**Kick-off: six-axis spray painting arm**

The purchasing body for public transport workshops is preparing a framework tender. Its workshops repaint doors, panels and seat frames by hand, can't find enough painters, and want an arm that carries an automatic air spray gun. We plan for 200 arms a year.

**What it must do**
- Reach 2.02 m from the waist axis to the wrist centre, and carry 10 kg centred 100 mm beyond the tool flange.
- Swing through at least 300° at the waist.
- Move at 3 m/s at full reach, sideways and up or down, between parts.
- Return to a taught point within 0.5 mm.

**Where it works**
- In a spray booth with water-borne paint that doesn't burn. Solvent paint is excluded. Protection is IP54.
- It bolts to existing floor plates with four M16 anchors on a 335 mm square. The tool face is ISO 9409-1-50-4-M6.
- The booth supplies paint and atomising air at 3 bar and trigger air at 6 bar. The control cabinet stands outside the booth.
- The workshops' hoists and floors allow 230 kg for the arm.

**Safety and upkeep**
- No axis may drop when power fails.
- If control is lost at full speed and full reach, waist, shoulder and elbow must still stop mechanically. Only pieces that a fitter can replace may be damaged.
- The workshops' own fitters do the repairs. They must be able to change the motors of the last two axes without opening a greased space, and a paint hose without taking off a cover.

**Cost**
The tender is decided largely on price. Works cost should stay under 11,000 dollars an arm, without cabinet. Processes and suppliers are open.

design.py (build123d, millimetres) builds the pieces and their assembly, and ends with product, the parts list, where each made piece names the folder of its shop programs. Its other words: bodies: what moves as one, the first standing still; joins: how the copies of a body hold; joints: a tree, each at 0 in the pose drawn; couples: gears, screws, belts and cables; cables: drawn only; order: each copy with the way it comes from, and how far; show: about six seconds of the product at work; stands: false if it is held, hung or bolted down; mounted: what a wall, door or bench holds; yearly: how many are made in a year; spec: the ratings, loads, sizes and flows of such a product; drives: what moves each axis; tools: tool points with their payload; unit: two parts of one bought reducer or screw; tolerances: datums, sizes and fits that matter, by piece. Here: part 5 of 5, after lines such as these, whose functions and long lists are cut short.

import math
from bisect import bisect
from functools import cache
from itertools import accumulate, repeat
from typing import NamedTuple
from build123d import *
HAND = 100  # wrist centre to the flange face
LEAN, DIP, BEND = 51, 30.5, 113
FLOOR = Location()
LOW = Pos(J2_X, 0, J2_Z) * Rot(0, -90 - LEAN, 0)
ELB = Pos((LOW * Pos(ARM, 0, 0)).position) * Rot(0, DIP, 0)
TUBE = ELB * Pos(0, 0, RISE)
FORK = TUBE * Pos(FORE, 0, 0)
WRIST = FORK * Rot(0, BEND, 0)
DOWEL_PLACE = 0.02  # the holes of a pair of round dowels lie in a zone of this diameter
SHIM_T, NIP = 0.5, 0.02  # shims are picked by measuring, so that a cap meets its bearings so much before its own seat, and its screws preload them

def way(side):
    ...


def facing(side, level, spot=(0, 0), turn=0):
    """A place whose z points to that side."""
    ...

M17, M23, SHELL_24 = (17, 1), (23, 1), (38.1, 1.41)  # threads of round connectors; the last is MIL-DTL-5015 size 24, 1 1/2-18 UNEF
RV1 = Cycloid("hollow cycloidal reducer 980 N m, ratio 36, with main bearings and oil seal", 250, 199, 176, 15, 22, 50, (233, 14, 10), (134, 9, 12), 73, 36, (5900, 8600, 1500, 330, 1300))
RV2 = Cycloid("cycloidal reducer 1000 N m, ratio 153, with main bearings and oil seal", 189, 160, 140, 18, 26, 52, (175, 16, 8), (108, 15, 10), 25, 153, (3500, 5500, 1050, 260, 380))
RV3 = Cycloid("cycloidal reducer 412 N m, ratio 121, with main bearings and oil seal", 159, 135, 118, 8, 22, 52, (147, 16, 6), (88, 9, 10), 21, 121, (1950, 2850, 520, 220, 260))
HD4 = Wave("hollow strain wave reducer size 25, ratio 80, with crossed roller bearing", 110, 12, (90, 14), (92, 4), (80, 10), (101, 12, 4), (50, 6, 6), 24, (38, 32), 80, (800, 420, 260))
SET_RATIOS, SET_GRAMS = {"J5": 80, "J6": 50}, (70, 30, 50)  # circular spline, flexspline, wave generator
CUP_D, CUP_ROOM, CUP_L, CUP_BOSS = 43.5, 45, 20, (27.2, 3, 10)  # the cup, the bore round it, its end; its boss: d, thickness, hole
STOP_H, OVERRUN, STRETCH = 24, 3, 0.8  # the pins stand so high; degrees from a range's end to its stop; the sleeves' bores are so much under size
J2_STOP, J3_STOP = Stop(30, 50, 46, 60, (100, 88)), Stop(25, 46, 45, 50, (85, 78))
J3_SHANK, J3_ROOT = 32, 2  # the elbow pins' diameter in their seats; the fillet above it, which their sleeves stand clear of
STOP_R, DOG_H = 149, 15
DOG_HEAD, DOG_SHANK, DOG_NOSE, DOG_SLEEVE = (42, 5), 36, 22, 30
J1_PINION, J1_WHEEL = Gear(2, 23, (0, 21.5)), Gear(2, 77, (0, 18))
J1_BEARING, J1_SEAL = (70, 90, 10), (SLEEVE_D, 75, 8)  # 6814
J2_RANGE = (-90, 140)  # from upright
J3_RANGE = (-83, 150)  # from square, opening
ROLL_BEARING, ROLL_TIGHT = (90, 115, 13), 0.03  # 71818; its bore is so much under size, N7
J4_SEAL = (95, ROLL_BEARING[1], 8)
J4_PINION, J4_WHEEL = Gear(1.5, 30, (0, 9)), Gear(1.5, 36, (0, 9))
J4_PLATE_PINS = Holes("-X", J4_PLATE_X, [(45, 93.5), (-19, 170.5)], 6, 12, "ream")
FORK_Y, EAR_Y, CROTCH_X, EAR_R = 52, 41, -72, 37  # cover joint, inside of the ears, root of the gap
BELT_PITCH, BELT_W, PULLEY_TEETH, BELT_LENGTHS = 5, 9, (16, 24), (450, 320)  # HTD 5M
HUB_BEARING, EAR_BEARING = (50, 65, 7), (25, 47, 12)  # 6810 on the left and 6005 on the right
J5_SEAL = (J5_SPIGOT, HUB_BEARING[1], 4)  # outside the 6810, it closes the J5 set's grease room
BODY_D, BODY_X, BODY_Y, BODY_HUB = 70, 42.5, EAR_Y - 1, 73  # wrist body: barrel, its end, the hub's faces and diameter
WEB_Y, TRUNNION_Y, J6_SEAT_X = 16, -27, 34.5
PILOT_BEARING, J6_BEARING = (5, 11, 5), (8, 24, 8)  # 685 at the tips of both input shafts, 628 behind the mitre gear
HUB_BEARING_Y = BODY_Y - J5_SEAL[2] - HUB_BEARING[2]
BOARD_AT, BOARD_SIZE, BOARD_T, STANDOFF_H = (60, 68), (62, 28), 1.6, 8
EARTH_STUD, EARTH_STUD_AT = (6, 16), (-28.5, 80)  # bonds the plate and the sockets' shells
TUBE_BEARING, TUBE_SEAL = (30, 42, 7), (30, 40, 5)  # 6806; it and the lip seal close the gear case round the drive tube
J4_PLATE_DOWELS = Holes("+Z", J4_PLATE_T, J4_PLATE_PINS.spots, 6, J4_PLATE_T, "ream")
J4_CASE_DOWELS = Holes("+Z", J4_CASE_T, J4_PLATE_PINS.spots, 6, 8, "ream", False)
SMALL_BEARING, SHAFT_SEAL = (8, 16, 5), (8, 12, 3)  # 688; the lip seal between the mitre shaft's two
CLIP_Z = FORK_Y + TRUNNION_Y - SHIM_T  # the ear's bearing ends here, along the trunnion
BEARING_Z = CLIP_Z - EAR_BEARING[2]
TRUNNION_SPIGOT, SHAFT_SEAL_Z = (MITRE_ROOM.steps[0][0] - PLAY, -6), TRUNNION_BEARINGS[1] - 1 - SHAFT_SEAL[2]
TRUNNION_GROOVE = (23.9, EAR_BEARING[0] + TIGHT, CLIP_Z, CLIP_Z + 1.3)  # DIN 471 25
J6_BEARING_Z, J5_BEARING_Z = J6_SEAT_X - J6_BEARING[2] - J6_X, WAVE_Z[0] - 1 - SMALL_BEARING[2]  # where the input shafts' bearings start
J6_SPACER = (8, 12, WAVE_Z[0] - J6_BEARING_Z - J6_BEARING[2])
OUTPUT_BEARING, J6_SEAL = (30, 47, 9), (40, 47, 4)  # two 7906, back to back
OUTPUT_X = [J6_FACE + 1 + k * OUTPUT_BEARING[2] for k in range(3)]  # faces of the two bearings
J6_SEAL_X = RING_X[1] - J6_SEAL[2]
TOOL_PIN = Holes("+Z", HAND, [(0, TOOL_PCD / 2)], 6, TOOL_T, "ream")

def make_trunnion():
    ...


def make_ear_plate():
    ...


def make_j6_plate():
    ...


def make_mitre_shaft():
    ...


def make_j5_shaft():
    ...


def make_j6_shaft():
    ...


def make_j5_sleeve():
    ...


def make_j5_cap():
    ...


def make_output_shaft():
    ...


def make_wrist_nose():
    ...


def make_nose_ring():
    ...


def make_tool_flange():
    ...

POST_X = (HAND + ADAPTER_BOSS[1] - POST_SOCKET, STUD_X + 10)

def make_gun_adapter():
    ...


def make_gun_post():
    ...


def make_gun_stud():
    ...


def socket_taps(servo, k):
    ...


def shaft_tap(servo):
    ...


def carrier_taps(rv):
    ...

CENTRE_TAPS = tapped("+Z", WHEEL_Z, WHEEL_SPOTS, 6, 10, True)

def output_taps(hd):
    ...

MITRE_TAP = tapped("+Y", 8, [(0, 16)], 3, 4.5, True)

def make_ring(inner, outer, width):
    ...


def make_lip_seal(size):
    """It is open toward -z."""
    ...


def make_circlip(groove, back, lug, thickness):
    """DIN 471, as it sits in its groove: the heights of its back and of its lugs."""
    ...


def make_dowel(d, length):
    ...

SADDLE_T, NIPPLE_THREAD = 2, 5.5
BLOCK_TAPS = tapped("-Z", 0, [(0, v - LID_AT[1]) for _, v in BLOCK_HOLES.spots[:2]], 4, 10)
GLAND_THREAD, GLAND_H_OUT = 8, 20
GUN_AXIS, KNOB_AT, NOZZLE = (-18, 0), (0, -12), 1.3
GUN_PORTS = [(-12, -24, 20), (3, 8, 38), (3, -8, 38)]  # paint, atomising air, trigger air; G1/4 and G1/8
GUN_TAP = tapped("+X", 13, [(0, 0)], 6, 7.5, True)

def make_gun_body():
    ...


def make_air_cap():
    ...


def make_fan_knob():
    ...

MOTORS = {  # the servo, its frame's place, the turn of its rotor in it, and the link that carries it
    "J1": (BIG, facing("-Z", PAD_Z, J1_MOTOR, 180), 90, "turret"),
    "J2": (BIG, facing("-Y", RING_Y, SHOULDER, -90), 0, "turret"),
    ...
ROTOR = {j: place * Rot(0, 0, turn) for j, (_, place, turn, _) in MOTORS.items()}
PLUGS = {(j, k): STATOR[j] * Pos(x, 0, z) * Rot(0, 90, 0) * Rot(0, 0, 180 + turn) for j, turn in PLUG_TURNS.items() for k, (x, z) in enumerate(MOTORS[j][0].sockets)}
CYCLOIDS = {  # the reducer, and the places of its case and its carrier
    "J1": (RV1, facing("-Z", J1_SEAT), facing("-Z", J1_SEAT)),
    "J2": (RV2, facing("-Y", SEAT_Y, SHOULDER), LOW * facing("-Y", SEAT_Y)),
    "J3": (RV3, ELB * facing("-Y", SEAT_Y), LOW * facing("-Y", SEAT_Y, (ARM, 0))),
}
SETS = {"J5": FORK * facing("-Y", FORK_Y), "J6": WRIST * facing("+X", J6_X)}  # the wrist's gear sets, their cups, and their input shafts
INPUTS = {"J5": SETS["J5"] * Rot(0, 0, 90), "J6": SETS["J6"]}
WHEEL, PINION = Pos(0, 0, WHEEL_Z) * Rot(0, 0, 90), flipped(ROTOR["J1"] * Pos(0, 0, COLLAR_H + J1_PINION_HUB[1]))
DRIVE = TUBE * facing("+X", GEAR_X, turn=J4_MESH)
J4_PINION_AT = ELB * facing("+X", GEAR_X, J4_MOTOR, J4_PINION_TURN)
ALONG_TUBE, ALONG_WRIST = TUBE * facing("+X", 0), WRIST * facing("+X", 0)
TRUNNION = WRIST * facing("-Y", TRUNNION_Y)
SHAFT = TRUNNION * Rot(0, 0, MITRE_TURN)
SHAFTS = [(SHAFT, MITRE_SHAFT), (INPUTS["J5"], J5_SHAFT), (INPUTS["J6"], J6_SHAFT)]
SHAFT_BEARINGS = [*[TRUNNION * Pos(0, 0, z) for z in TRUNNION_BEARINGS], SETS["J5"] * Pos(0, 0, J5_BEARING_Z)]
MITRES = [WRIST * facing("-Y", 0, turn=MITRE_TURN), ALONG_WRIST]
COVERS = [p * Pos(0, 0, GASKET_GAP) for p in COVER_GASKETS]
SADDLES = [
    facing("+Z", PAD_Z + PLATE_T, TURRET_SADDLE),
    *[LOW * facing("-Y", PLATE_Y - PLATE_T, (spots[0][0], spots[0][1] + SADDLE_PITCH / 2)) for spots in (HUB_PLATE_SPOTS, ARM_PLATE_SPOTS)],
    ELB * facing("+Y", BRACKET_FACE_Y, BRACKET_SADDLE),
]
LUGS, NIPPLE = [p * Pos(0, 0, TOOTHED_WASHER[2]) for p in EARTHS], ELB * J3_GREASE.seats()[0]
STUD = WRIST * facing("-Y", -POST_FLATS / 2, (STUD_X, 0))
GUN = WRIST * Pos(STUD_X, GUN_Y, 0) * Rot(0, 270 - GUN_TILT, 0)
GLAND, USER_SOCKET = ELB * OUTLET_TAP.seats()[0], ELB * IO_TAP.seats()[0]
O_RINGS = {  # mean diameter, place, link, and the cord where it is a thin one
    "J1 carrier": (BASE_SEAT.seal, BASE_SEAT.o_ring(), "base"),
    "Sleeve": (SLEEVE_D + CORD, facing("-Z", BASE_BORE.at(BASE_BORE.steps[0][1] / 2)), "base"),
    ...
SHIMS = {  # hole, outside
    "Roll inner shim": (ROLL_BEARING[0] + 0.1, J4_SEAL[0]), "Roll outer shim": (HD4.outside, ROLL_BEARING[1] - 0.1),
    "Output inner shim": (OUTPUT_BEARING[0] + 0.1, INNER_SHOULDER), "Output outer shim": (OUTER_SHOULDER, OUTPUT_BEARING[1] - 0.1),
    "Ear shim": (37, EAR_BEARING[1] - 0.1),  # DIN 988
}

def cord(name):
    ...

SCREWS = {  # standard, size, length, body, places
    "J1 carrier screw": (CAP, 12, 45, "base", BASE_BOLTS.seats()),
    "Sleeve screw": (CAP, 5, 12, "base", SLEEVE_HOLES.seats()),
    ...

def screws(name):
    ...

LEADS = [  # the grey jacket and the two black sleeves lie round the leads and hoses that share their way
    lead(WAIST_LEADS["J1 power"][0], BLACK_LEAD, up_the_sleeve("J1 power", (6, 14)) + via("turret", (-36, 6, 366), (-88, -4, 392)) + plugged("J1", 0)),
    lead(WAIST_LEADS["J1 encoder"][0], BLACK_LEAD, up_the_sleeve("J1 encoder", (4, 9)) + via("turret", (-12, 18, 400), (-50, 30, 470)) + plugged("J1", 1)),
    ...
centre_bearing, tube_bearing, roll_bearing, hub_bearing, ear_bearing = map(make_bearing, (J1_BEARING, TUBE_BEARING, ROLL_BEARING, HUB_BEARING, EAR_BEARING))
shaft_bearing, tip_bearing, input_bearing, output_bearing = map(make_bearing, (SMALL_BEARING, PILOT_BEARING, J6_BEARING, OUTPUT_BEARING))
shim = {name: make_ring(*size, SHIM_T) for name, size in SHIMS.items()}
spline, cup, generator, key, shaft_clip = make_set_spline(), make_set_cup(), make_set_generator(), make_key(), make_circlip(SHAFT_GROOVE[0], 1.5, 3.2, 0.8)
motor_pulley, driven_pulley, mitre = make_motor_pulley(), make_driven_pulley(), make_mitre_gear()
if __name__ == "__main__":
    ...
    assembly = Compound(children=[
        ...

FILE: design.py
        TRUNNION * make_trunnion(),  # Trunnion-1
        TRUNNION * Pos(0, 0, BEARING_Z) * ear_bearing[0],  # Ear bearing inner-1
        TRUNNION * Pos(0, 0, BEARING_Z) * ear_bearing[1],  # Ear bearing outer-1
        TRUNNION * Pos(0, 0, CLIP_Z) * make_circlip(TRUNNION_GROOVE[0], 3, 4.4, 1.2),  # Trunnion circlip-1
        FORK * facing("-Y", SHIM_T - FORK_Y) * shim["Ear shim"],  # Ear shim-1
        FORK * facing("-Y", -FORK_Y) * make_ear_plate(),  # Ear plate-1
        SETS["J5"] * make_j5_sleeve(),  # J5 sleeve-1
        SETS["J5"] * make_j5_cap(),  # J5 cap-1
        FORK * facing("+Y", HUB_BEARING_Y) * hub_bearing[0],  # Hub bearing inner-1
        FORK * facing("+Y", HUB_BEARING_Y) * hub_bearing[1],  # Hub bearing outer-1
        FORK * facing("+Y", BODY_Y - J5_SEAL[2]) * make_lip_seal(J5_SEAL),  # J5 seal-1
        TRUNNION * Pos(0, 0, SHAFT_SEAL_Z) * make_lip_seal(SHAFT_SEAL),  # Shaft seal-1
        SHAFT * make_mitre_shaft(),  # Mitre shaft-1
        INPUTS["J5"] * make_j5_shaft(),  # J5 shaft-1
        INPUTS["J6"] * make_j6_shaft(),  # J6 shaft-1
        *[p * Pos(0, 0, z) * key for p, size in SHAFTS for z in size.keys],  # Key
        *[p * Pos(0, 0, size.clip) * shaft_clip for p, size in SHAFTS],  # Shaft circlip
        *[p * shaft_bearing[0] for p in SHAFT_BEARINGS],  # Shaft bearing inner
        *[p * shaft_bearing[1] for p in SHAFT_BEARINGS],  # Shaft bearing outer
        *[p * Pos(0, 0, CUP_L) * tip_bearing[0] for p in SETS.values()],  # Tip bearing inner
        *[p * Pos(0, 0, CUP_L) * tip_bearing[1] for p in SETS.values()],  # Tip bearing outer
        SETS["J6"] * Pos(0, 0, J6_BEARING_Z) * input_bearing[0],  # Input bearing inner-1
        SETS["J6"] * Pos(0, 0, J6_BEARING_Z) * input_bearing[1],  # Input bearing outer-1
        SETS["J6"] * Pos(0, 0, J6_BEARING_Z + J6_BEARING[2]) * make_ring(*J6_SPACER),  # J6 spacer-1
        ALONG_WRIST * Pos(0, 0, J6_SEAT_X) * make_j6_plate(),  # J6 plate-1
        *[p * mitre for p in MITRES],  # Mitre gear
        ALONG_WRIST * make_output_shaft(),  # Output shaft-1
        *[ALONG_WRIST * Pos(0, 0, x) * output_bearing[0] for x in OUTPUT_X[:2]],  # Output bearing inner
        *[ALONG_WRIST * Pos(0, 0, x) * output_bearing[1] for x in OUTPUT_X[:2]],  # Output bearing outer
        ALONG_WRIST * Pos(0, 0, OUTPUT_X[2]) * shim["Output inner shim"],  # Output inner shim-1
        ALONG_WRIST * Pos(0, 0, OUTPUT_X[2]) * shim["Output outer shim"],  # Output outer shim-1
        ALONG_WRIST * make_wrist_nose(),  # Wrist nose-1
        ALONG_WRIST * make_nose_ring(),  # Nose ring-1
        ALONG_WRIST * Pos(0, 0, J6_SEAL_X) * make_lip_seal(J6_SEAL),  # J6 seal-1
        ALONG_WRIST * make_tool_flange(),  # Tool flange-1
        ALONG_WRIST * Pos(*TOOL_PIN.spots[0], HAND - 6) * make_dowel(6, 12),  # Tool dowel-1
        ALONG_WRIST * Pos(0, 0, HAND) * make_gun_adapter(),  # Gun adapter-1
        ALONG_WRIST * Pos(0, 0, POST_X[0]) * make_gun_post(),  # Gun post-1
        STUD * make_gun_stud(),  # Gun stud-1
        GUN * make_gun_body(),  # Spray gun-1
        GUN * make_air_cap(),  # Air cap-1
        GUN * make_fan_knob(),  # Fan knob-1
        *screws("J1 carrier screw"),  # J1 carrier screw
        *screws("Sleeve screw"),  # Sleeve screw
        *screws("Earth screw"),  # Earth screw
        *screws("Base saddle screw"),  # Base saddle screw
        *screws("Deck plug"),  # Deck plug
        *screws("J1 inlet plug"),  # J1 inlet plug
        *screws("Connector plate screw"),  # Connector plate screw
        *screws("Power socket screw"),  # Power socket screw
        *screws("Socket screw"),  # Socket screw
        *screws("Board screw"),  # Board screw
        *screws("Battery screw"),  # Battery screw
        *screws("J1 case screw"),  # J1 case screw
        *screws("Disc plug"),  # Disc plug
        *screws("J1 wheel screw"),  # J1 wheel screw
        *screws("J1 pinion screw"),  # J1 pinion screw
        *screws("J1 motor screw"),  # J1 motor screw
        *screws("J1 grease plug"),  # J1 grease plug
        *screws("Turret plate screw"),  # Turret plate screw
        *screws("Manifold screw"),  # Manifold screw
        *screws("Turret saddle screw"),  # Turret saddle screw
        *screws("J2 case screw"),  # J2 case screw
        *screws("J2 input screw"),  # J2 input screw
        *screws("J2 motor screw"),  # J2 motor screw
        *screws("J2 grease plug"),  # J2 grease plug
        *screws("J2 carrier screw"),  # J2 carrier screw
        *screws("J3 carrier screw"),  # J3 carrier screw
        *screws("Hub grease plug"),  # Hub grease plug
        *screws("Hub key plug"),  # Hub key plug
        *screws("Arm plate screw"),  # Arm plate screw
        *screws("Arm saddle screw"),  # Arm saddle screw
        *screws("Arm mark screw"),  # Arm mark screw
        *screws("J3 case screw"),  # J3 case screw
        *screws("J3 input screw"),  # J3 input screw
        *screws("J3 motor screw"),  # J3 motor screw
        *screws("Elbow mark screw"),  # Elbow mark screw
        *screws("Bracket screw"),  # Bracket screw
        *screws("Bracket saddle screw"),  # Bracket saddle screw
        *screws("Junction screw"),  # Junction screw
        *screws("Square cover screw"),  # Square cover screw
        *screws("Rear cover screw"),  # Rear cover screw
        *screws("Barrel plug"),  # Barrel plug
        *screws("Box plug"),  # Box plug
        *screws("J4 case screw"),  # J4 case screw
        *screws("J4 plate screw"),  # J4 plate screw
        *screws("J4 guard screw"),  # J4 guard screw
        *screws("J4 grease plug"),  # J4 grease plug
        *screws("J4 plug screw"),  # J4 plug screw
        *screws("J4 motor screw"),  # J4 motor screw
        *screws("J4 pinion screw"),  # J4 pinion screw
        *screws("J4 wheel screw"),  # J4 wheel screw
        *screws("J4 flange screw"),  # J4 flange screw
        *screws("Collar screw"),  # Collar screw
        *screws("Collar mark screw"),  # Collar mark screw
        *screws("Cuff screw"),  # Cuff screw
        *screws("J5 sleeve screw"),  # J5 sleeve screw
        *screws("J5 case screw"),  # J5 case screw
        *screws("Ear plate screw"),  # Ear plate screw
        *screws("J5 output screw"),  # J5 output screw
        *screws("J6 output screw"),  # J6 output screw
        *screws("J5 plug screw"),  # J5 plug screw
        *screws("J6 plug screw"),  # J6 plug screw
        *screws("J5 motor screw"),  # J5 motor screw
        *screws("J6 motor screw"),  # J6 motor screw
        *screws("J5 slide screw"),  # J5 slide screw
        *screws("J6 slide screw"),  # J6 slide screw
        *screws("J5 motor pulley screw"),  # J5 motor pulley screw
        *screws("J6 motor pulley screw"),  # J6 motor pulley screw
        *screws("J5 driven pulley screw"),  # J5 driven pulley screw
        *screws("J6 driven pulley screw"),  # J6 driven pulley screw
        *screws("Shaft mitre screw"),  # Shaft mitre screw
        *screws("J6 mitre screw"),  # J6 mitre screw
        *screws("Left cover screw"),  # Left cover screw
        *screws("Right cover screw"),  # Right cover screw
        *screws("Trunnion screw"),  # Trunnion screw
        *screws("Wrist grease plug"),  # Wrist grease plug
        *screws("Nose screw"),  # Nose screw
        *screws("Tool flange screw"),  # Tool flange screw
        *screws("Adapter screw"),  # Adapter screw
        *screws("Post screw"),  # Post screw
        *screws("Stud screw"),  # Stud screw
        *screws("Gun screw"),  # Gun screw
    ])


# ---------------------------------------------------------------- the product
BLUE, BLACK, STEEL, ALU = "#1238b0 paint", "black paint", "steel", "aluminium"
DUCTILE, A356, AL6061, AL5052 = "ductile iron", "aluminium A356", "aluminium 6061-T6", "aluminium 5052-H32"
S235, GEAR_STEEL, C45, V2A, NBR = "mild steel S235", "case-hardening steel 16MnCr5", "steel C45", "stainless steel 304", "rubber NBR"
MADE = {  # material, finish; the foundry solution treats and ages the A356 links to T6 before they are machined; the ductile iron is EN-GJS-700-2, for the stop pins' seats
    "Base": (DUCTILE, BLUE),
    "Turret": (DUCTILE, BLUE),
    "Lower arm": (A356, BLUE),
    "Elbow housing": (A356, BLUE),
    "Forearm": (A356, BLUE),
    "Wrist fork": (A356, BLUE),
    "Wrist body": (A356, BLUE),
    "Belt cover": (A356, BLUE),
    "Wrist nose": (AL6061, BLUE),
    "Nose ring": ("stainless steel 303", "stainless steel"),
    **{name: ("alloy steel 42CrMo4", "blackened steel") for name in ("Stop pin", "Elbow pin", "Waist pin", "Waist dog")},
    "Connector plate": (S235, BLUE),
    "Connector gasket": (NBR, "black rubber"),
    "Battery board": ("FR4", "green plastic"),
    "Cable sleeve": (C45, "blackened steel"),
    "J1 wheel": (GEAR_STEEL, STEEL),
    "J1 pinion": (GEAR_STEEL, STEEL),
    "Turret plate": (S235, BLACK),
    "Hub plate": (S235, BLACK),
    "Arm plate": (S235, BLACK),
    "Elbow bracket": (S235, BLACK),
    "Zero plate": (V2A, "stainless steel"),
    "Rear cover": (AL5052, BLUE),
    "Rear gasket": (NBR, "black rubber"),
    "Square cover": (AL5052, BLUE),
    "Square gasket": (NBR, "black rubber"),
    "Cover gasket": (NBR, "black rubber"),
    "J4 plate": (AL6061, ALU),
    "J4 case": (AL6061, ALU),
    "J4 case gasket": (NBR, "black rubber"),
    "J4 bush": ("acetal (POM)", "white plastic"),
    "J4 hub": (C45, "blackened steel"),
    "J4 pinion": (GEAR_STEEL, STEEL),
    "J4 wheel": (GEAR_STEEL, STEEL),
    "J4 drive tube": (C45, "blackened steel"),
    "J4 guard": (AL6061, ALU),
    "J4 cable tube": (V2A, "stainless steel"),
    "J4 flange": (C45, BLUE),
    "Motor slide": (S235, "zinc steel"),
    "Motor pulley": (AL6061, ALU),
    "Driven pulley": (AL6061, ALU),
    "Trunnion": (C45, "blackened steel"),
    "Ear plate": (S235, "zinc steel"),
    "J5 sleeve": (C45, "blackened steel"),
    "J5 cap": (AL6061, ALU),
    "J5 shaft": (C45, "blackened steel"),
    "J6 shaft": (C45, "blackened steel"),
    "J6 plate": (S235, "zinc steel"),
    "Output shaft": (C45, "blackened steel"),
    "Mitre shaft": (C45, "blackened steel"),
    "Tool flange": ("stainless steel 303", "stainless steel"),
    "Gun adapter": (AL6061, ALU),
    "Gun post": ("stainless steel 303", "stainless steel"),
    "Gun stud": ("stainless steel 303", "stainless steel"),
}
PAINTED_SCREWS = ("J2 carrier screw", "J3 carrier screw", "J3 case screw", "Hub grease plug", "Rear cover screw", "Square cover screw", "Collar screw", "Cuff screw", "Disc plug", "Box plug")
PLATED_SCREWS = ("Hub key plug", "Earth screw")


def bought(name, finish=None, material=None, grams=None, threads=None, **more):
    return {key: value for key, value in dict(bought=name, finish=finish, material=material, grams=grams, threads=threads, **more).items() if value}


def thread(male, d, pitch, a, b):
    return {"male": male, "d": d, "pitch": pitch, "from": list(a), "to": list(b)}


def servo_pieces(j):
    servo = MOTORS[j][0]
    large = servo.frame > 60
    sockets = [[thread(True, *servo.threads[k], (x - 10, 0, z), (x, 0, z))] if large else socket_taps(servo, k).threads() for k, (x, z) in enumerate(servo.sockets)]
    return {
        f"{j} motor": bought(servo.name, BLACK, ALU, servo.grams[0], sockets[0]),
        f"{j} motor rotor": bought(servo.name, STEEL, STEEL, servo.grams[1], shaft_tap(servo).threads() if large else None),
        f"{j} brake": bought(servo.name, BLACK, STEEL, servo.grams[2], None if large else sockets[1]),
        f"{j} encoder": bought(servo.name, BLACK, ALU, servo.grams[3], sockets[1] if large else None),
    }

def plug_piece(name, grams, size):
    return bought(name, "black plastic", "zinc", grams, [thread(False, *size, (0, 0, -9), (0, 0, 0))])


def cycloid_pieces(j):
    rv = CYCLOIDS[j][0]
    parts = ("reducer case", "reducer carrier", "cycloid disc", "main bearing", "input gear")
    taps = {"reducer carrier": carrier_taps(rv).threads(), "input gear": CENTRE_TAPS.threads() if j == "J1" else None}
    return {f"{j} {part}": bought(rv.name, BLUE if part == "reducer case" else STEEL, STEEL, grams, taps.get(part)) for part, grams in zip(parts, rv.grams)}


def wave_pieces(j):
    name, weights = (f"strain wave gear set size 17, ratio {SET_RATIOS[j]}, without housing", SET_GRAMS) if j in SETS else (HD4.name, HD4.grams)
    return {f"{j} {part}": bought(name, STEEL, STEEL, grams, output_taps(HD4).threads() if (j, part) == ("J4", "flexspline") else None) for part, grams in zip(("circular spline", "flexspline", "wave generator"), weights)}


def rings(name, n=1):
    """Both rings of a bearing."""
    return [f"{name} bearing {part}-{n}" for part in ("inner", "outer")]


def copies(*names):
    """All the copies of these pieces."""
    return [f"{name}-{k + 1}" for name in names for k in range(len(SCREWS[name][4]) if name in SCREWS else COUNTS.get(name, 1))]


def motor(j):
    return copies(f"{j} motor", f"{j} brake", f"{j} encoder")


def reducer(j):
    return copies(*(cycloid_pieces(j) if j in CYCLOIDS else wave_pieces(j)))


def link(name, *members):
    return [*members, *copies(*(screw for screw, row in SCREWS.items() if row[3] == name), *(f"{seal} O-ring" for seal, row in O_RINGS.items() if row[2] == name))]


def hinge(name, on, moves, place, axis="z", span=None, now=0):
    axis = getattr(place, axis + "_axis").direction
    return {"name": name, "type": "hinge", "on": on, "moves": moves, "at": list(place.position), "axis": list(axis), **({"range": [span[0] - now, span[1] - now]} if span else {})}


def put(names, side=None, travel=40, frame=FLOOR, **more):
    step = {"put": [names] if isinstance(names, str) else names, **more}
    return {**step, "from": list((frame * Pos(way(side))).position - frame.position), "travel": travel} if side else step


def drive_in(*names):
    """A step for each set of screws that stand the same way."""
    steps = []
    for name in names:
        _, m, length, _, places = SCREWS[name]
        ways = [tuple(round(v, 6) for v in p.z_axis.direction) for p in places]
        steps += [{"put": [f"{name}-{k + 1}" for k, w in enumerate(ways) if w == axis], "from": list(axis), "travel": length + 3 * m + 12} for axis in dict.fromkeys(ways)]
    return steps


def drive_along_tube(name):
    """Each screw is brought alongside the forearm, clear of its flute, and driven straight along it."""
    outward = lambda p: (TUBE * Pos(0, *tuple((TUBE.inverse() * p).position)[1:])).position - TUBE.position
    return [put(f"{name}-{k + 1}", path=[list(p.z_axis.direction * 60), list(outward(p) * 2)]) for k, p in enumerate(SCREWS[name][4])]


def group(name, *steps):
    return {"group": name, "steps": list(steps)}


def motor_group(j, *steps):
    return group(f"{j} motor", put(motor(j) + [f"{j} motor rotor-1"]), *steps)


def plug_in(j):
    n = list(MOTORS).index(j) + 1
    plugs = (f"Flat power plug-{n - 3}", f"Flat encoder plug-{n - 3}") if n > 3 else (f"Power plug-{n}" if n < 3 else "J3 power plug-1", f"Encoder plug-{n}")
    return [put(plug, "+Z", 14, PLUGS[j, k]) for k, plug in enumerate(plugs)] + (drive_in(f"{j} plug screw") if n > 3 else [])


def key_in(n):
    return put(f"Key-{n}", "+X", 8, SHAFTS[(n - 1) // 2][0])


def wrist_drive(j, n):
    """A wrist motor on its slide, with its pulley, plugged to the leads that hang out of its window; then the driven pulley and the belt of that side."""
    side = COVERS[n - 1]
    return [
        motor_group(j, put(f"Motor slide-{n}", "+Z", 30, side), *drive_in(f"{j} motor screw"), put(f"Motor pulley-{n}", "+Z", 20, side), *drive_in(f"{j} motor pulley screw"), *plug_in(j)),
        put(f"@{j} motor", "+Z", 130, side), *drive_in(f"{j} slide screw"),
        key_in(6 - 2 * n), put(f"Driven pulley-{n}", "+Z", 25, side), *drive_in(f"{j} driven pulley screw"),
        put(f"{j} belt-1", in_place="wound"),
    ]


COUNTS = {"Standoff": 4, "J4 dowel": 2, "Hose tie": 2, "Stop pin": 2, "Stop sleeve": 2, "Elbow pin": 2, "Buffer": 2, "Roll outer shim": 2, "J2 carrier washer": RV2.carrier_bolts[1], "J3 carrier washer": RV3.carrier_bolts[1],
          **{f"{name} bearing {part}": 2 for name in ("Roll", "Output") for part in ("inner", "outer")}, **{f"{j} {part}": 2 for j in CYCLOIDS for part in ("cycloid disc", "main bearing")}}
BEARINGS = {
    "Centre": ("ball bearing 6814", J1_BEARING), "Tube": ("sealed ball bearing 6806-2RS", TUBE_BEARING), "Roll": ("angular contact ball bearing 71818, matched pair", ROLL_BEARING),
    "Hub": ("sealed ball bearing 6810-2RS with FKM lips", HUB_BEARING), "Ear": ("sealed ball bearing 6005-2RS with FKM lips", EAR_BEARING), "Shaft": ("sealed ball bearing 688-2RS", SMALL_BEARING),
    "Tip": ("ball bearing 685", PILOT_BEARING), "Input": ("ball bearing 628", J6_BEARING), "Output": ("angular contact ball bearing 7906, matched pair", OUTPUT_BEARING),
}
J3_NOW = -(LEAN + DIP)
CAP_THREAD, KNOB_THREAD = (28, 1, (*GUN_AXIS, -38), (*GUN_AXIS, -44)), (8, 1, (-34, *KNOB_AT), (-28, *KNOB_AT))
SPRAY_PATH = [
    ((-25, 66, 94, 11, -48, -28), 1.4), ((1, 55, 82, 0, -52, 0), 0.6), ((27, 68, 97, -12, -47, 30), 0.6),
    ((27, 70, 81, -15, -64, 35), 0.4), ((1, 58, 67, 0, -69, 0), 0.6), ((-25, 68, 78, 14, -65, -32), 0.6),
    ((-26, 75, 69, -43, -152, 33), 0.7), ((0, 0, 0, 0, 0, 0), 1.4),
]

product = {
    "name": "Six-axis spray painting arm",
    "yearly": 200,
    "pieces": {
        **{name: {"folder": name.lower().replace(" ", "_"), "material": material, "finish": finish} for name, (material, finish) in MADE.items()},
        **{name: piece for j in MOTORS for name, piece in servo_pieces(j).items()},
        **{name: piece for j in CYCLOIDS for name, piece in cycloid_pieces(j).items()},
        **{name: piece for j in ("J4", *SETS) for name, piece in wave_pieces(j).items()},
        **{name: bought(f"{standard} M{m}x{length}", BLUE if name in PAINTED_SCREWS else "zinc steel" if name in PLATED_SCREWS else None) for name, (standard, m, length, _, _) in SCREWS.items()},
        **{f"{name} O-ring": bought(f"ORING {row[0] - cord(name):g}x{cord(name)}") for name, row in O_RINGS.items()},
        **{name: bought("shim ring {:.0f} x {:.0f}, picked from 0.3 to 1.0 thick in steps of 0.02".format(*size), STEEL, "spring steel") for name, size in SHIMS.items()},
        **{f"{name} bearing {part}": bought("{}, {} x {} x {}".format(kind, *size), STEEL, STEEL) for name, (kind, size) in BEARINGS.items() for part in ("inner", "outer")},
        **{name: bought("radial shaft seal {} x {} x {}".format(*size), "black rubber", "rubber FKM") for name, size in (("Sleeve seal", J1_SEAL), ("J4 seal", J4_SEAL), ("Tube seal", TUBE_SEAL), ("J5 seal", J5_SEAL), ("Shaft seal", SHAFT_SEAL), ("J6 seal", J6_SEAL))},
        **{f"{j} carrier washer": bought("ISO7089 M10", BLUE) for j in ("J2", "J3")},
        **{f"{j} belt": bought(f"timing belt HTD {length}-5M-{BELT_W}", "black rubber", "rubber CR") for j, length in zip(("J5", "J6"), BELT_LENGTHS)},
        "Power socket": bought("keyed round flange socket MIL-DTL-5015 40-9 with gasket, 47 poles, 500 V: 1 of 46 A, 22 of 23 A, 24 of 13 A", "dark grey paint", ALU, 260),
        "Signal socket": bought("keyed round flange socket MIL-DTL-5015 28-21 W with gasket, 37 poles, shielded, 500 V 13 A", "dark grey paint", ALU, 110),
        "Power plug": plug_piece("keyed angled motor plug MIL-DTL-5015 24-10, 7 poles, 500 V 46 A", 220, SHELL_24),
        "J3 power plug": plug_piece("keyed angled motor plug M23, 9 poles, 250 V 30 A", 110, M23),
        "Encoder plug": plug_piece("keyed angled encoder plug M17, 10 poles, 60 V 3 A", 45, M17),
        "Flat power plug": bought("keyed flat motor plug, 6 poles, 250 V 10 A", "black plastic", "PA6", 6),
        "Flat encoder plug": bought("keyed flat encoder plug, 7 poles, shielded, 60 V 1 A", "black plastic", "PA6", 6),
        "Standoff": bought(f"STANDOFF M3x{STANDOFF_H}"),
        "Encoder battery": bought("lithium thionyl chloride AA cell 3.6 V 2.4 Ah in a holder with lead", "black plastic", "ABS", 28),
        "End washer": bought("shaft end washer 8.4 x 30 x 3", STEEL, STEEL),
        **{name: bought("polyurethane bush {} x {} x {}, 95 Shore A".format(*size), "black rubber", "TPU")
           for name, size in (("Buffer", (J3_STOP.pin, J3_STOP.sleeve, STOP_H - J3_ROOT)), ("Stop sleeve", (J2_STOP.pin, J2_STOP.sleeve, STOP_H)), ("Dog sleeve", (DOG_NOSE, DOG_SLEEVE, DOG_H - 2)))},
        "Saddle": bought("harness saddle 33 mm", "zinc steel", STEEL),
        "Saddle insert": bought("split rubber clamp insert 34 mm for a 28 mm harness", "black rubber", "rubber EPDM"),
        "Base saddle": bought("harness saddle 50 mm", "zinc steel", STEEL),
        "Base insert": bought("split rubber clamp insert 51 mm for six leads", "black rubber", "rubber EPDM"),
        "Earth stud": bought("STUD M{}x{}".format(*EARTH_STUD), "zinc steel"),
        "Earth nut": bought("ISO4032 M6", "zinc steel"),
        "Toothed washer": bought("serrated lock washer DIN 6798 A 6.4", "zinc steel", "spring steel"),
        "Earth lug": bought("crimp ring lug DIN 46237 M6 for 4 to 6 mm2, tinned", "zinc steel", "copper"),
        "J3 grease nipple": bought("grease nipple DIN 71412 A M6", "zinc steel", STEEL, threads=[thread(True, 6, 1, (0, 0, 0), (0, 0, -NIPPLE_THREAD))]),
        "Roll snap ring": bought("flat wire snap ring for a 115 bore, 2.5 thick", "blackened steel", "spring steel", flexible=True),
        "Hose tie": bought("double-loop hose tie", "black plastic", "PA6", flexible=True),
        "Hose manifold": bought("hose manifold, three ways, 10 bar, with hose fittings", "dark grey paint", ALU, 190),
        "Junction block": bought("plug-in power junction block, 24 poles, 250 V: 4 of 25 A, 20 of 10 A", "grey plastic", "PA6", 70, BLOCK_TAPS.threads()),
        "Signal block": bought("shielded plug-in signal junction block, 40 poles, 60 V 2 A", "zinc steel", "zinc", 90, BLOCK_TAPS.threads()),
        "Waist grommet": bought("split cable grommet 64 mm for six leads", "black rubber", "rubber EPDM"),
        "Elbow grommet": bought("split cable grommet 32 mm for two leads", "black rubber", "rubber EPDM"),
        "Wrist grommet": bought("split cable grommet 54 mm for four leads", "black rubber", "rubber EPDM"),
        "Lead grip": bought("split cable grommet 13 x 52 for four leads", "black rubber", "rubber EPDM"),
        "Gland": bought("cable gland M20 for two leads", "black plastic", "PA6", threads=[thread(True, 20, 1.5, (0, 0, 0), (0, 0, -GLAND_THREAD))]),
        "User socket": bought("sealed signal socket M20, 8 poles, 24 V 2 A", "black plastic", "PA6", threads=[thread(True, 20, 1.5, (0, 0, 0), (0, 0, -GLAND_THREAD))]),
        "J4 dowel": bought("ISO2338 6x24"),
        "Cuff dowel": bought("ISO2338 4x10"),
        "Key": bought("parallel key DIN 6885 A 3 x 3 x 10", STEEL, C45),
        "J6 spacer": bought("ground spacer ring 8 x 12 x 2.5", STEEL, STEEL),
        "Tool dowel": bought("ISO2338 6x12"),
        "Trunnion circlip": bought("circlip DIN 471 25 x 1.2", "blackened steel", "spring steel", flexible=True),
        "Shaft circlip": bought("circlip DIN 471 8 x 0.8", "blackened steel", "spring steel", flexible=True),
        "Mitre gear": bought("hardened mitre gear, module 1, 20 teeth, 8 mm bore with keyway", STEEL, GEAR_STEEL, threads=MITRE_TAP.threads()),
        "Spray gun": bought("automatic air spray gun, 1.3 mm nozzle, 3 bar", ALU, ALU, 400, [*GUN_TAP.threads(), thread(True, *CAP_THREAD), thread(False, *KNOB_THREAD)]),
        "Air cap": bought("air cap with retaining ring, for a 1.3 mm nozzle", "chrome", "brass", 60, [thread(False, *CAP_THREAD)]),
        "Fan knob": bought("fan air valve with knob", "black paint", ALU, 15, [thread(True, *KNOB_THREAD)]),
    },
    "bodies": {
        "base": link("base", "Base-1", "J1 reducer carrier-1", *copies("J1 cycloid disc")),
        "turret": link("turret", "Turret-1", *motor("J1"), *motor("J2"), "Saddle-1", "Saddle insert-1", *[f"{name}-{n}" for name in ("Power plug", "Encoder plug") for n in (1, 2)], *copies("Stop pin", "Stop sleeve", "Waist dog", "Dog sleeve"),
                       *copies("J1 reducer case", "J1 main bearing", "J2 reducer case", "J2 main bearing", "Centre bearing outer", "Sleeve seal", "Turret plate", "Hose manifold", "Waist grommet")),
        "lower arm": link("lower arm", "Lower arm-1", "Saddle-2", "Saddle-3", "Saddle insert-2", "Saddle insert-3", "Zero plate-1",
                          *copies("J2 reducer carrier", "J2 cycloid disc", "J3 reducer carrier", "J3 cycloid disc", "Hub plate", "Arm plate", "J2 carrier washer", "J3 carrier washer")),
        "elbow": link("elbow", "Elbow housing-1", *motor("J3"), *motor("J4"), "J3 power plug-1", "Encoder plug-3", "Flat power plug-1", "Flat encoder plug-1", "Saddle-4", "Saddle insert-4", "Zero plate-2", "Zero plate-3",
                      *copies("J3 reducer case", "J3 main bearing", "J3 grease nipple", "Elbow pin", "Buffer", "J4 circular spline", "Roll bearing outer", "Roll outer shim", "Roll snap ring", "J4 seal", "Elbow bracket",
                              "J4 plate", "J4 dowel", "J4 guard", "Tube bearing outer", "J4 case gasket", "J4 case", "Tube seal", "J4 bush", "Lead grip",
                              "Rear gasket", "Rear cover", "Square gasket", "Square cover", "Junction block", "Signal block", "Elbow grommet", "Gland", "User socket")),
        "forearm": link("forearm", "Forearm-1", "Wrist fork-1", *motor("J5"), *motor("J6"), "Zero plate-4", "Shaft bearing outer-3",
                        *[f"{name}-{n}" for name in ("Motor slide", "Cover gasket", "Belt cover") for n in (1, 2)], *[f"Flat {kind} plug-{n}" for kind in ("power", "encoder") for n in (2, 3)],
                        *copies("J4 flexspline", "J4 hub", "Roll bearing inner", "Roll inner shim", "J4 flange", "J4 cable tube", "Hose tie", "Cuff dowel", "Wrist grommet",
                                "J5 sleeve", "Hub bearing inner", "J5 circular spline", "J5 cap", "Ear bearing outer", "Ear shim", "Ear plate", "J5 belt", "J6 belt")),
        "wrist": link("wrist", "Wrist body-1", "Shaft bearing outer-1", "Shaft bearing outer-2", "Tip bearing outer-1",
                      *copies("J5 flexspline", "Hub bearing outer", "J5 seal", "Trunnion", "Shaft seal", "Ear bearing inner", "Trunnion circlip", "Input bearing outer", "J6 plate", "J6 circular spline", "Wrist nose", "Output bearing outer", "Output outer shim", "Nose ring", "J6 seal")),
        "flange": link("flange", "Tool flange-1", "Tip bearing outer-2", *copies("Output shaft", "Output bearing inner", "Output inner shim", "J6 flexspline", "Tool dowel", "Gun adapter", "Gun post", "Gun stud", "Spray gun", "Air cap", "Fan knob")),
        "J1 centre gear": link("J1 centre gear", *copies("J1 input gear", "J1 wheel", "Centre bearing inner")),
        "J1 rotor": link("J1 rotor", *copies("J1 motor rotor", "J1 pinion", "End washer")),
        "J2 rotor": link("J2 rotor", *copies("J2 motor rotor", "J2 input gear")),
        "J3 rotor": link("J3 rotor", *copies("J3 motor rotor", "J3 input gear")),
        "J4 input": link("J4 input", *copies("J4 wave generator", "J4 drive tube", "J4 wheel", "Tube bearing inner")),
        "J4 rotor": link("J4 rotor", *copies("J4 motor rotor", "J4 pinion")),
        "J5 input": link("J5 input", "J5 shaft-1", "J5 wave generator-1", "Driven pulley-1", "Key-3", "Key-4", "Shaft circlip-2", "Shaft bearing inner-3", "Tip bearing inner-1"),
        "J5 rotor": link("J5 rotor", "J5 motor rotor-1", "Motor pulley-1"),
        "J6 input": link("J6 input", "J6 shaft-1", "J6 wave generator-1", "Mitre gear-2", "Key-5", "Key-6", "Shaft circlip-3", "J6 spacer-1", "Input bearing inner-1", "Tip bearing inner-2"),
        "mitre shaft": link("mitre shaft", "Mitre shaft-1", "Mitre gear-1", "Driven pulley-2", "Key-1", "Key-2", "Shaft circlip-1", "Shaft bearing inner-1", "Shaft bearing inner-2"),
        "J6 rotor": link("J6 rotor", "J6 motor rotor-1", "Motor pulley-2"),
    },
    "joins": [
        *[[a, b, "press"] for a, b in (
            *[(standoff, "Connector plate-1") for standoff in copies("Standoff")], *[(pin, "J4 plate-1") for pin in copies("J4 dowel")], ("Cuff dowel-1", "Wrist fork-1"), ("Tool dowel-1", "Tool flange-1"),
            ("Earth stud-1", "Connector plate-1"), ("Waist pin-1", "Base-1"), ("Waist dog-1", "Turret-1"), ("Dog sleeve-1", "Waist dog-1"),
            *[pair for pins, sleeves, seat in (("Stop pin", "Stop sleeve", "Turret-1"), ("Elbow pin", "Buffer", "Elbow housing-1")) for pin, sleeve in zip(copies(pins), copies(sleeves)) for pair in ((pin, seat), (sleeve, pin))],
            ("Sleeve seal-1", "Turret-1"), ("J4 seal-1", "Elbow housing-1"), ("Tube seal-1", "J4 case-1"), ("J5 seal-1", "Wrist body-1"), ("Shaft seal-1", "Trunnion-1"), ("J6 seal-1", "Nose ring-1"), ("J4 bush-1", "J4 case-1"),
            ("Elbow grommet-1", "Elbow housing-1"), ("Waist grommet-1", "Turret-1"), ("Wrist grommet-1", "Wrist fork-1"), ("Lead grip-1", "J4 case-1"),
            *[pair for name, n, *seats in (  # each bearing, with its shaft and its bore; None where that ring slides
                ("Centre", 1, "J1 input gear", None), ("Tube", 1, "J4 drive tube", "J4 plate"), ("Roll", 1, "J4 hub", "Elbow housing"), ("Roll", 2, "J4 hub", "Elbow housing"),
                ("Hub", 1, None, "Wrist body"), ("Ear", 1, "Trunnion", "Wrist fork"), ("Shaft", 1, "Mitre shaft", None), ("Shaft", 2, "Mitre shaft", None), ("Shaft", 3, "J5 shaft", "J5 cap"),
                ("Tip", 1, None, "Wrist body"), ("Tip", 2, None, "Output shaft"), ("Input", 1, "J6 shaft", "Wrist body"), ("Output", 1, "Output shaft", "Wrist nose"), ("Output", 2, "Output shaft", "Nose ring"),
            ) for pair in [(race, f"{seat}-1") for race, seat in zip(rings(name, n), seats) if seat]])],
        ["J4 cable tube-1", "J4 flange-1", "glue"],  # retaining compound
        *[[f"Saddle insert-{n}", f"Saddle-{n}", "clamp"] for n in range(1, len(SADDLES) + 1)], ["Base insert-1", "Base saddle-1", "clamp"],
        *[[tie, "Forearm-1", "tie"] for tie in copies("Hose tie")],
    ],
    "joints": [
        hinge("J1", "base", "turret", FLOOR, "z", (-170, 170)),
        hinge("J2", "turret", "lower arm", LOW, "y", J2_RANGE, -LEAN),
        hinge("J3", "lower arm", "elbow", ELB * facing("-Y", 0), "z", J3_RANGE, J3_NOW),
        hinge("J4", "elbow", "forearm", TUBE, "x", (-170, 170)),
        hinge("J5", "forearm", "wrist", FORK, "y", (-125, 125), BEND),
        hinge("J6", "wrist", "flange", WRIST, "x", (-360, 360)),  # with the hoses on, the controller keeps it to 180 each way
        hinge("J1 centre gear", "turret", "J1 centre gear", WHEEL),
        hinge("J1 rotor", "turret", "J1 rotor", PINION),
        hinge("J2 rotor", "turret", "J2 rotor", ROTOR["J2"]),
        hinge("J3 rotor", "elbow", "J3 rotor", ROTOR["J3"]),
        hinge("J4 input", "elbow", "J4 input", DRIVE),
        hinge("J4 rotor", "elbow", "J4 rotor", J4_PINION_AT),
        hinge("J5 input", "forearm", "J5 input", FORK, "y"),
        hinge("J5 rotor", "forearm", "J5 rotor", ROTOR["J5"]),
        hinge("J6 input", "wrist", "J6 input", ALONG_WRIST),
        hinge("mitre shaft", "wrist", "mitre shaft", SHAFT),
        hinge("J6 rotor", "forearm", "J6 rotor", ROTOR["J6"]),
    ],
    "couples": [
        {"follows": "J1 centre gear", "drive": "J1", "ratio": -RV1.ratio, "between": ["J1 input gear-1", "J1 reducer carrier-1"], "unit": True},
        {"follows": "J1 rotor", "drive": "J1 centre gear", "ratio": -J1_WHEEL.teeth / J1_PINION.teeth, "between": ["J1 pinion-1", "J1 wheel-1"]},
        {"follows": "J2 rotor", "drive": "J2", "ratio": -RV2.ratio, "between": ["J2 input gear-1", "J2 reducer carrier-1"], "unit": True},
        {"follows": "J3 rotor", "drive": "J3", "ratio": -RV3.ratio, "between": ["J3 input gear-1", "J3 reducer carrier-1"], "unit": True},
        {"follows": "J4 input", "drive": "J4", "ratio": -HD4.ratio, "between": ["J4 wave generator-1", "J4 flexspline-1"], "unit": True},
        {"follows": "J4 rotor", "drive": "J4 input", "ratio": -J4_WHEEL.teeth / J4_PINION.teeth, "between": ["J4 pinion-1", "J4 wheel-1"]},
        {"follows": "J5 input", "drive": "J5", "ratio": -SET_RATIOS["J5"], "between": ["J5 wave generator-1", "J5 flexspline-1"], "unit": True},
        {"follows": "J5 rotor", "drive": "J5 input", "between": ["Motor pulley-1", "Driven pulley-1"], "belt": "J5 belt-1"},
        {"follows": "J6 input", "drive": "J6", "ratio": -SET_RATIOS["J6"], "between": ["J6 wave generator-1", "J6 flexspline-1"], "unit": True},
        {"follows": "mitre shaft", "drive": "J6 input", "ratio": -1, "between": ["Mitre gear-1", "Mitre gear-2"]},
        {"follows": "J6 rotor", "drive": "mitre shaft", "between": ["Motor pulley-2", "Driven pulley-2"], "belt": "J6 belt-1"},
    ],
    # Motor x ratio x efficiency gives 1080, 1370, 440, 85, 38 and 23 N m; the ratings are kept within the reducers' own
    # (the J5 set bears a mean of 35 and a peak of 56, the J6 set 34 and 44).
    # At full speed the three large motors turn 3100 of their 3500 rpm, and the small ones 6000 rpm at most.
    "drives": [
        {"joint": j, "by": [f"{j} motor-1", f"{j} motor rotor-1"], "rated": rated, "peak": peak, "speed": speed, "brake": True, **({"with": "J5"} if j == "J6" else {})}
        for j, rated, peak, speed in (("J1", 900, 2400, 150), ("J2", 1000, 2500, 120), ("J3", 400, 1030, 150), ("J4", 63, 137, 300), ("J5", 30, 56, 300), ("J6", 18, 44, 450))
    ],
    "tools": [{"on": "Tool flange-1", "at": list((WRIST * Pos(HAND + 100, 0, 0)).position), "payload_kg": 10}],
    # Supply and stop circuit. The cabinet (3 x 380 V, 4 kVA, with a 200 V transformer) holds the six servo drivers and is left out.
    # - 200 V motor phases, one driver each, through the power socket. J1 and J2 draw 15 A, 45 A at peak: two 23 A pins a phase, their own leads of 2.5 mm2, and 46 A plugs.
    #   The others go through the power trunk to the junction block in the elbow, and from there by a lead each. J3 draws 6 A, 18 A at peak: 23 A pins, 1 mm2, 25 A poles, a 30 A plug.
    #   J4 draws 2.8 A, 8.4 A at peak, and J5 and J6 1.3 A, 3.9 A at peak: 13 A pins, 0.5 mm2, 10 A poles and plugs. With brakes and earth that takes 37 of the socket's 47 pins and 21 of the block's 24 poles.
    # - Protective earth from the power socket's 46 A pin to a screw of its own in the base, from a second screw there by a 6 mm2 strap to the connector plate's stud, and by a core
    #   of each power lead to its motor and that motor's link. Each lug lies on a toothed washer on bare metal; the plate is also left bare under the sockets' flanges.
    #   The breaker and the fuses are in the cabinet. The paint hose is conductive and earths the gun.
    # - 24 V 5 A brake rail from the cabinet's supply, one relay output for each brake, two cores in each motor's power lead.
    # - 5 V 1.2 A encoder rail and serial data from the drivers, through the signal socket: J1 and J2 by their own leads, J3 to J6 through the signal trunk
    #   and the shielded signal block, where their six cores and a screen each and the user's eight take 36 of 40 poles.
    # - 3.6 V 0.3 mA backup rail from the cell in the base, through the battery board's diodes and 100 mA fuse, to all six encoders.
    # - 24 V 2 A and six signal cores for the user, in the signal trunk, to the socket on the elbow.
    # - The stop buttons on pendant and cabinet open both safe-torque-off channels of all drivers and the brake rail, so that the brakes close,
    #   and drop the solenoid valve that feeds the gun's trigger air.
    # - Paint at 3 bar, atomising air at 3 bar and trigger air at 6 bar come from the booth's pump and valves to the manifold; those hoses are left out. The arm's own are ordered for 10 bar.
    # - The arm isn't purged and its motors stand in the open: it is for water-borne paint that doesn't burn, and not for a zone with solvent vapour.
    "cables": LEADS,
    "order": [
        put("Base-1"), put("J1 carrier O-ring-1", "+Z", 70), put("Waist pin-1", "+Z", 80), *drive_in("Deck plug", "J1 inlet plug"),
        # The centre bearing covers the wheel's screws. It is pressed on by its inner ring, while the gear's foot stands on a tube through the carrier's bore.
        group("J1 reducer", put(reducer("J1")), put("J1 wheel-1", "+Z"), *drive_in("J1 wheel screw"), put(rings("Centre"), "+Z", 20)),
        group("turret", put("Turret-1"), put("Sleeve seal-1", "-Z", 90), put("J1 case O-ring-1", "-Z"),
              put("@J1 reducer", "-Z", 80), *drive_in("J1 case screw", "Disc plug")),
        put("@turret", "+Z", 80), *drive_in("J1 carrier screw"), put("Sleeve O-ring-1", "-Z", 150), put("Cable sleeve-1", "-Z", 300), *drive_in("Sleeve screw"),
        put(["Toothed washer-1", "Toothed washer-2"], "-Z", 130), put(["Earth lug-1", "Earth lug-2"], "-Z", 130), *drive_in("Earth screw"),
        put("Base insert-1", "-Z", 130), put("Base saddle-1", "-Z", 130), *drive_in("Base saddle screw"), put("Waist grommet-1", "+Z", 20),
        group("waist dog", put("Waist dog-1"), put("Dog sleeve-1", "-Z", 30)), put("@waist dog", "+Z", 90),
        motor_group("J1", put("J1 pinion-1", "-Z", 60), put("End washer-1", "-Z"), *drive_in("J1 pinion screw")),
        put("J1 motor O-ring-1", "+Z"), put("@J1 motor", "+Z", 90), *drive_in("J1 motor screw", "J1 grease plug"),
        put("Turret plate-1", "+Z"), put("Hose manifold-1", "+Z"), put("Saddle insert-1", "+Z"), put("Saddle-1", "+Z"), *drive_in("Turret plate screw", "Manifold screw", "Turret saddle screw"),
        put("J2 case O-ring-1", "-Y"), put(reducer("J2"), "-Y", 130), *drive_in("J2 case screw"), put(copies("Stop pin"), "-Y", 60), put(copies("Stop sleeve"), "-Y"),
        motor_group("J2"), put("J2 motor O-ring-1", "+Y"), put("@J2 motor", "+Y", 70), *drive_in("J2 input screw", "J2 motor screw", "J2 grease plug"),
        group("lower arm", put("Lower arm-1"), put(copies("J2 carrier O-ring", "J3 carrier O-ring"), "+Y", 70), put("Zero plate-1", "+Y"), *drive_in("Arm mark screw")),
        put("@lower arm", "-Y", 70), put(copies("J2 carrier washer"), "-Y", 25), *drive_in("J2 carrier screw"),
        group("gear case", put("J4 case-1"), put("Tube seal-1", "-X", 20, ELB), put("J4 bush-1", "-X", 15, ELB), *drive_in("J4 grease plug")),
        group("roll drive", put("J4 plate-1"), put(copies("J4 dowel"), "-X", 25, ELB), put(rings("Tube"), "+X", 20, ELB), put("J4 drive tube-1", "+X", 45, ELB), put("J4 wheel-1", "-X", 35, ELB), *drive_in("J4 wheel screw"),
              put("J4 guard-1", "+X", 210, ELB), *drive_in("J4 guard screw"),
              motor_group("J4", *plug_in("J4")), put("J4 motor O-ring-1", "+X", 15, ELB), put("@J4 motor", "+X", 45, ELB), *drive_in("J4 motor screw"),
              put("J4 pinion-1", "-X", 30, ELB), *drive_in("J4 pinion screw"), put("J4 case gasket-1", "-X", 30, ELB), put("@gear case", "-X", 30, ELB)),
        group("elbow", put("Elbow housing-1"), put("J3 case O-ring-1", "-Y"), put(reducer("J3"), "-Y", 90), *drive_in("J3 case screw"), put(copies("Elbow pin"), "-Y", 60), put(copies("Buffer"), "-Y"),
              put(["Zero plate-2", "Zero plate-3"], "+Y", 20), *drive_in("Elbow mark screw"),
              motor_group("J3"), put("J3 motor O-ring-1", "+Y", 120), put("@J3 motor", "+Y", 130), *drive_in("J3 input screw", "J3 motor screw"),
              put(reducer("J4"), "+X", 110, ELB), *drive_in("J4 case screw", "Barrel plug", "Box plug"), put("J3 grease nipple-1", "+Z", 20, NIPPLE),
              put("@roll drive", "-X", 330, ELB), *drive_in("J4 plate screw"), put("Lead grip-1", "-X", 45, ELB),
              put(["Junction block-1", "Signal block-1"], "+Y", 110), *drive_in("Junction screw"), put("Elbow grommet-1", "-Y", 20), put("Gland-1", "+Z", 15, GLAND), put("User socket-1", "+Z", 15, USER_SOCKET)),
        put("@elbow", "+Y", 70), put(copies("J3 carrier washer"), "-Y", 25), *drive_in("J3 carrier screw", "Hub grease plug", "Hub key plug"),
        # The roll bearings go on the hub by their inner rings and into the barrel by their outer ones. The seal is pressed to the snap ring while the barrel is still open.
        group("roll hub", put("J4 hub-1"), put(rings("Roll", 1), "+X", 35, ELB), put(rings("Roll", 2), "+X", 20, ELB)),
        put("Roll outer shim-1", "+X", 50, ELB), put("@roll hub", "+X", 50, ELB), put(["Roll outer shim-2", "Roll inner shim-1"], "+X", 20, ELB), put("Roll snap ring-1", "+X", 20, ELB), put("J4 seal-1", "+X", 20, ELB),
        group("roll flange", put("J4 flange-1"), put("J4 cable tube-1", "-X", 30, ELB)), put("@roll flange", "+X", 350, ELB), *drive_in("J4 flange screw"),
        put("Forearm-1", "+X", 30, ELB), *drive_in("Collar screw"), put("Zero plate-4", "+Y"), *drive_in("Collar mark screw"),
        # No bearing is pressed through its balls: J5's goes into the cap by its outer ring, and then on the shaft by a sleeve through the cap's hole; the tips slide in.
        group("J5 cap", put("J5 cap-1"), put(rings("Shaft", 3), "-Y", 15), put("J5 cap O-ring-1", "-Y", 15)),
        group("J5 input", put("J5 shaft-1"), key_in(3), put("J5 wave generator-1", "-Y", 35), put("Shaft circlip-2", "-Y", 25), put("@J5 cap", "+Y", 30)),
        group("J6 input", put("J6 shaft-1"), key_in(6), put("Mitre gear-2", "-X", 25, WRIST), *drive_in("J6 mitre screw"), put(rings("Input"), "+X", 45, WRIST), put("J6 spacer-1", "+X", 40, WRIST),
              put("J6 plate-1", "+X", 40, WRIST), put("J6 plate O-ring-1", "+X", 40, WRIST), key_in(5), put("J6 wave generator-1", "+X", 35, WRIST), put("Shaft circlip-3", "+X", 25, WRIST)),
        group("output shaft", put("Output shaft-1"), put(rings("Tip", 2), "-X", 15, WRIST), put(rings("Output", 1), "+X", 30, WRIST), put(rings("Output", 2), "+X", 20, WRIST),
              put("Output inner shim-1", "+X", 10, WRIST), put("Tool flange O-ring-1", "+X", 10, WRIST)),
        group("nose", put("Wrist nose-1"), put("@output shaft", "+X", 20, WRIST), put("J6 flexspline-1", "-X", 30, WRIST), *drive_in("J6 output screw"),
              put(["J6 spline O-ring-1", "Nose O-ring-1"], "-X", 15, WRIST), put("J6 circular spline-1", "-X", 15, WRIST), put("Nose ring O-ring-1", "+X", 20, WRIST)),
        group("nose ring", put("Nose ring-1"), put("J6 seal-1", "+X", 10, WRIST), put("Output outer shim-1", "-X", 15, WRIST)),
        group("tool flange", put("Tool flange-1"), put("Tool dowel-1", "+X", 15, WRIST)),
        group("mitre shaft", put("Mitre shaft-1"), key_in(1), put("Mitre gear-1", "+Y", 20), *drive_in("Shaft mitre screw"), put(rings("Shaft", 1), "-Y", 60)),
        group("trunnion", put("Trunnion-1"), put("Shaft seal-1", "-Y", 15), put("@mitre shaft", "+Y", 65), put(rings("Shaft", 2), "-Y", 25), put("Shaft circlip-1", "-Y", 25), put("Trunnion O-ring-1", "+Y", 25)),
        group("wrist body", put("Wrist body-1"), put(rings("Tip", 1), "+Y", 20), put(rings("Hub"), "+Y", 15), put("J5 seal-1", "+Y", 10), put("J6 seat O-ring-1", "+X", 15, WRIST)),
        group("wrist", put("Wrist fork-1"), put("@wrist body", "+X", 80, FORK), put("J5 sleeve-1", "+Y", 30), *drive_in("J5 sleeve screw"),
              put("@trunnion", "-Y", 60), *drive_in("Trunnion screw"), put(rings("Ear"), "-Y", 45), put("Trunnion circlip-1", "-Y", 30), put("Ear shim-1", "-Y", 30), put("Ear plate-1", "-Y", 30), *drive_in("Ear plate screw"),
              put("J5 spline O-ring-1", "+Y", 15), put("J5 circular spline-1", "+Y", 15), put("J5 flexspline-1", "+Y", 35), *drive_in("J5 output screw"), put("@J5 input", "+Y", 40), *drive_in("J5 case screw"),
              put("@J6 input", "+X", 45, WRIST), put("@nose", "+X", 40, WRIST), put("@nose ring", "+X", 20, WRIST), *drive_in("Nose screw"), put("@tool flange", "+X", 15, WRIST), *drive_in("Tool flange screw"),
              *drive_in("Wrist grease plug"), put("Cuff dowel-1", "-X", 12, FORK), put("Wrist grommet-1", "-X", 15, FORK)),
        put("@wrist", "+X", 30, ELB), *drive_along_tube("Cuff screw"), *wrist_drive("J5", 1), *wrist_drive("J6", 2), put(copies("Hose tie"), in_place="tied"),
        put("Cover gasket-1", "+Y"), put("Belt cover-1", "+Y"), put("Cover gasket-2", "-Y"), put("Belt cover-2", "-Y"), *drive_in("Left cover screw", "Right cover screw"),
        put("Hub plate-1", "-Y"), put("Arm plate-1", "-Y"), put(["Saddle insert-2", "Saddle insert-3"], "-Y"), put(["Saddle-2", "Saddle-3"], "-Y"), *drive_in("Arm plate screw", "Arm saddle screw"),
        group("bracket", put("Elbow bracket-1"), put("Saddle insert-4", "+Y"), put("Saddle-4", "+Y"), *drive_in("Bracket saddle screw")), put("@bracket", "-Y", 60), *drive_in("Bracket screw"),
        *plug_in("J1"), *plug_in("J2"), *plug_in("J3"),
        put("Rear gasket-1", "-X", 20, ELB), put("Rear cover-1", "-X", 20, ELB), *drive_in("Rear cover screw"),
        put("Square gasket-1", "+Y"), put("Square cover-1", "+Y"), *drive_in("Square cover screw"),
        group("connector plate", put("Connector plate-1"), put(copies("Standoff", "Earth stud"), "-X", 20), put(copies("Power socket", "Signal socket"), "-X", 25), *drive_in("Power socket screw", "Socket screw"),
              put("Battery board-1", "+X", 15), put("Encoder battery-1", "+X", 25), *drive_in("Board screw", "Battery screw"),
              put("Toothed washer-3", "+X", 20), put("Earth lug-3", "+X", 20), put("Earth nut-1", "+X", 20)),
        put("Connector gasket-1", "-X"), put("@connector plate", "-X"), *drive_in("Connector plate screw"),
        group("gun mount", put("Gun adapter-1"), put("Gun post-1", "+X", 30, WRIST), *drive_in("Post screw")),
        put("@gun mount", "+X", 15, WRIST), *drive_in("Adapter screw"),
        put("Gun stud-1", "-Y", 30), *drive_in("Stud screw"), put("Spray gun-1", "-Y"), *drive_in("Gun screw"), put("Air cap-1", "-Z", 15, GUN), put("Fan knob-1", "-X", 15, GUN),
    ],
    "show": [{"move": dict(zip(MOTORS, angles)), "seconds": seconds} for angles, seconds in SPRAY_PATH],
    "tolerances": {  # both J4 dowels are round, and pass through all three pieces
        name: {"features": [{"at": list((seat * Pos(0, 0, -holes.depth / 2)).position), "d": holes.d, "size": "H7", "position": DOWEL_PLACE} for seat in holes.seats()]}
        for name, holes in (("Elbow housing", J4_PLATE_PINS), ("J4 plate", J4_PLATE_DOWELS), ("J4 case", J4_CASE_DOWELS))
    },
    "stands": False,
    "mounted": ["Base-1"],
    "spec": {
        "grams": 200000,
        "mates": [["Tool flange-1", "PCD 50"], ["Base-1", "holes 335"]],
        "ip": 54,
        "flows": [
            {"of": "paint", "bar": 3, "in": list((GUN * Pos(*GUN_PORTS[0][:2], 16)).position), "out": list((GUN * Pos(*GUN_AXIS, -56)).position), "bore": NOZZLE},
            {"of": "air", "bar": 3, "in": list((GUN * Pos(*GUN_PORTS[1][:2], 34)).position), "out": list((GUN * Pos(GUN_AXIS[0], GUN_PORTS[1][1], -54)).position), "bore": 3},
        ],
    },
}
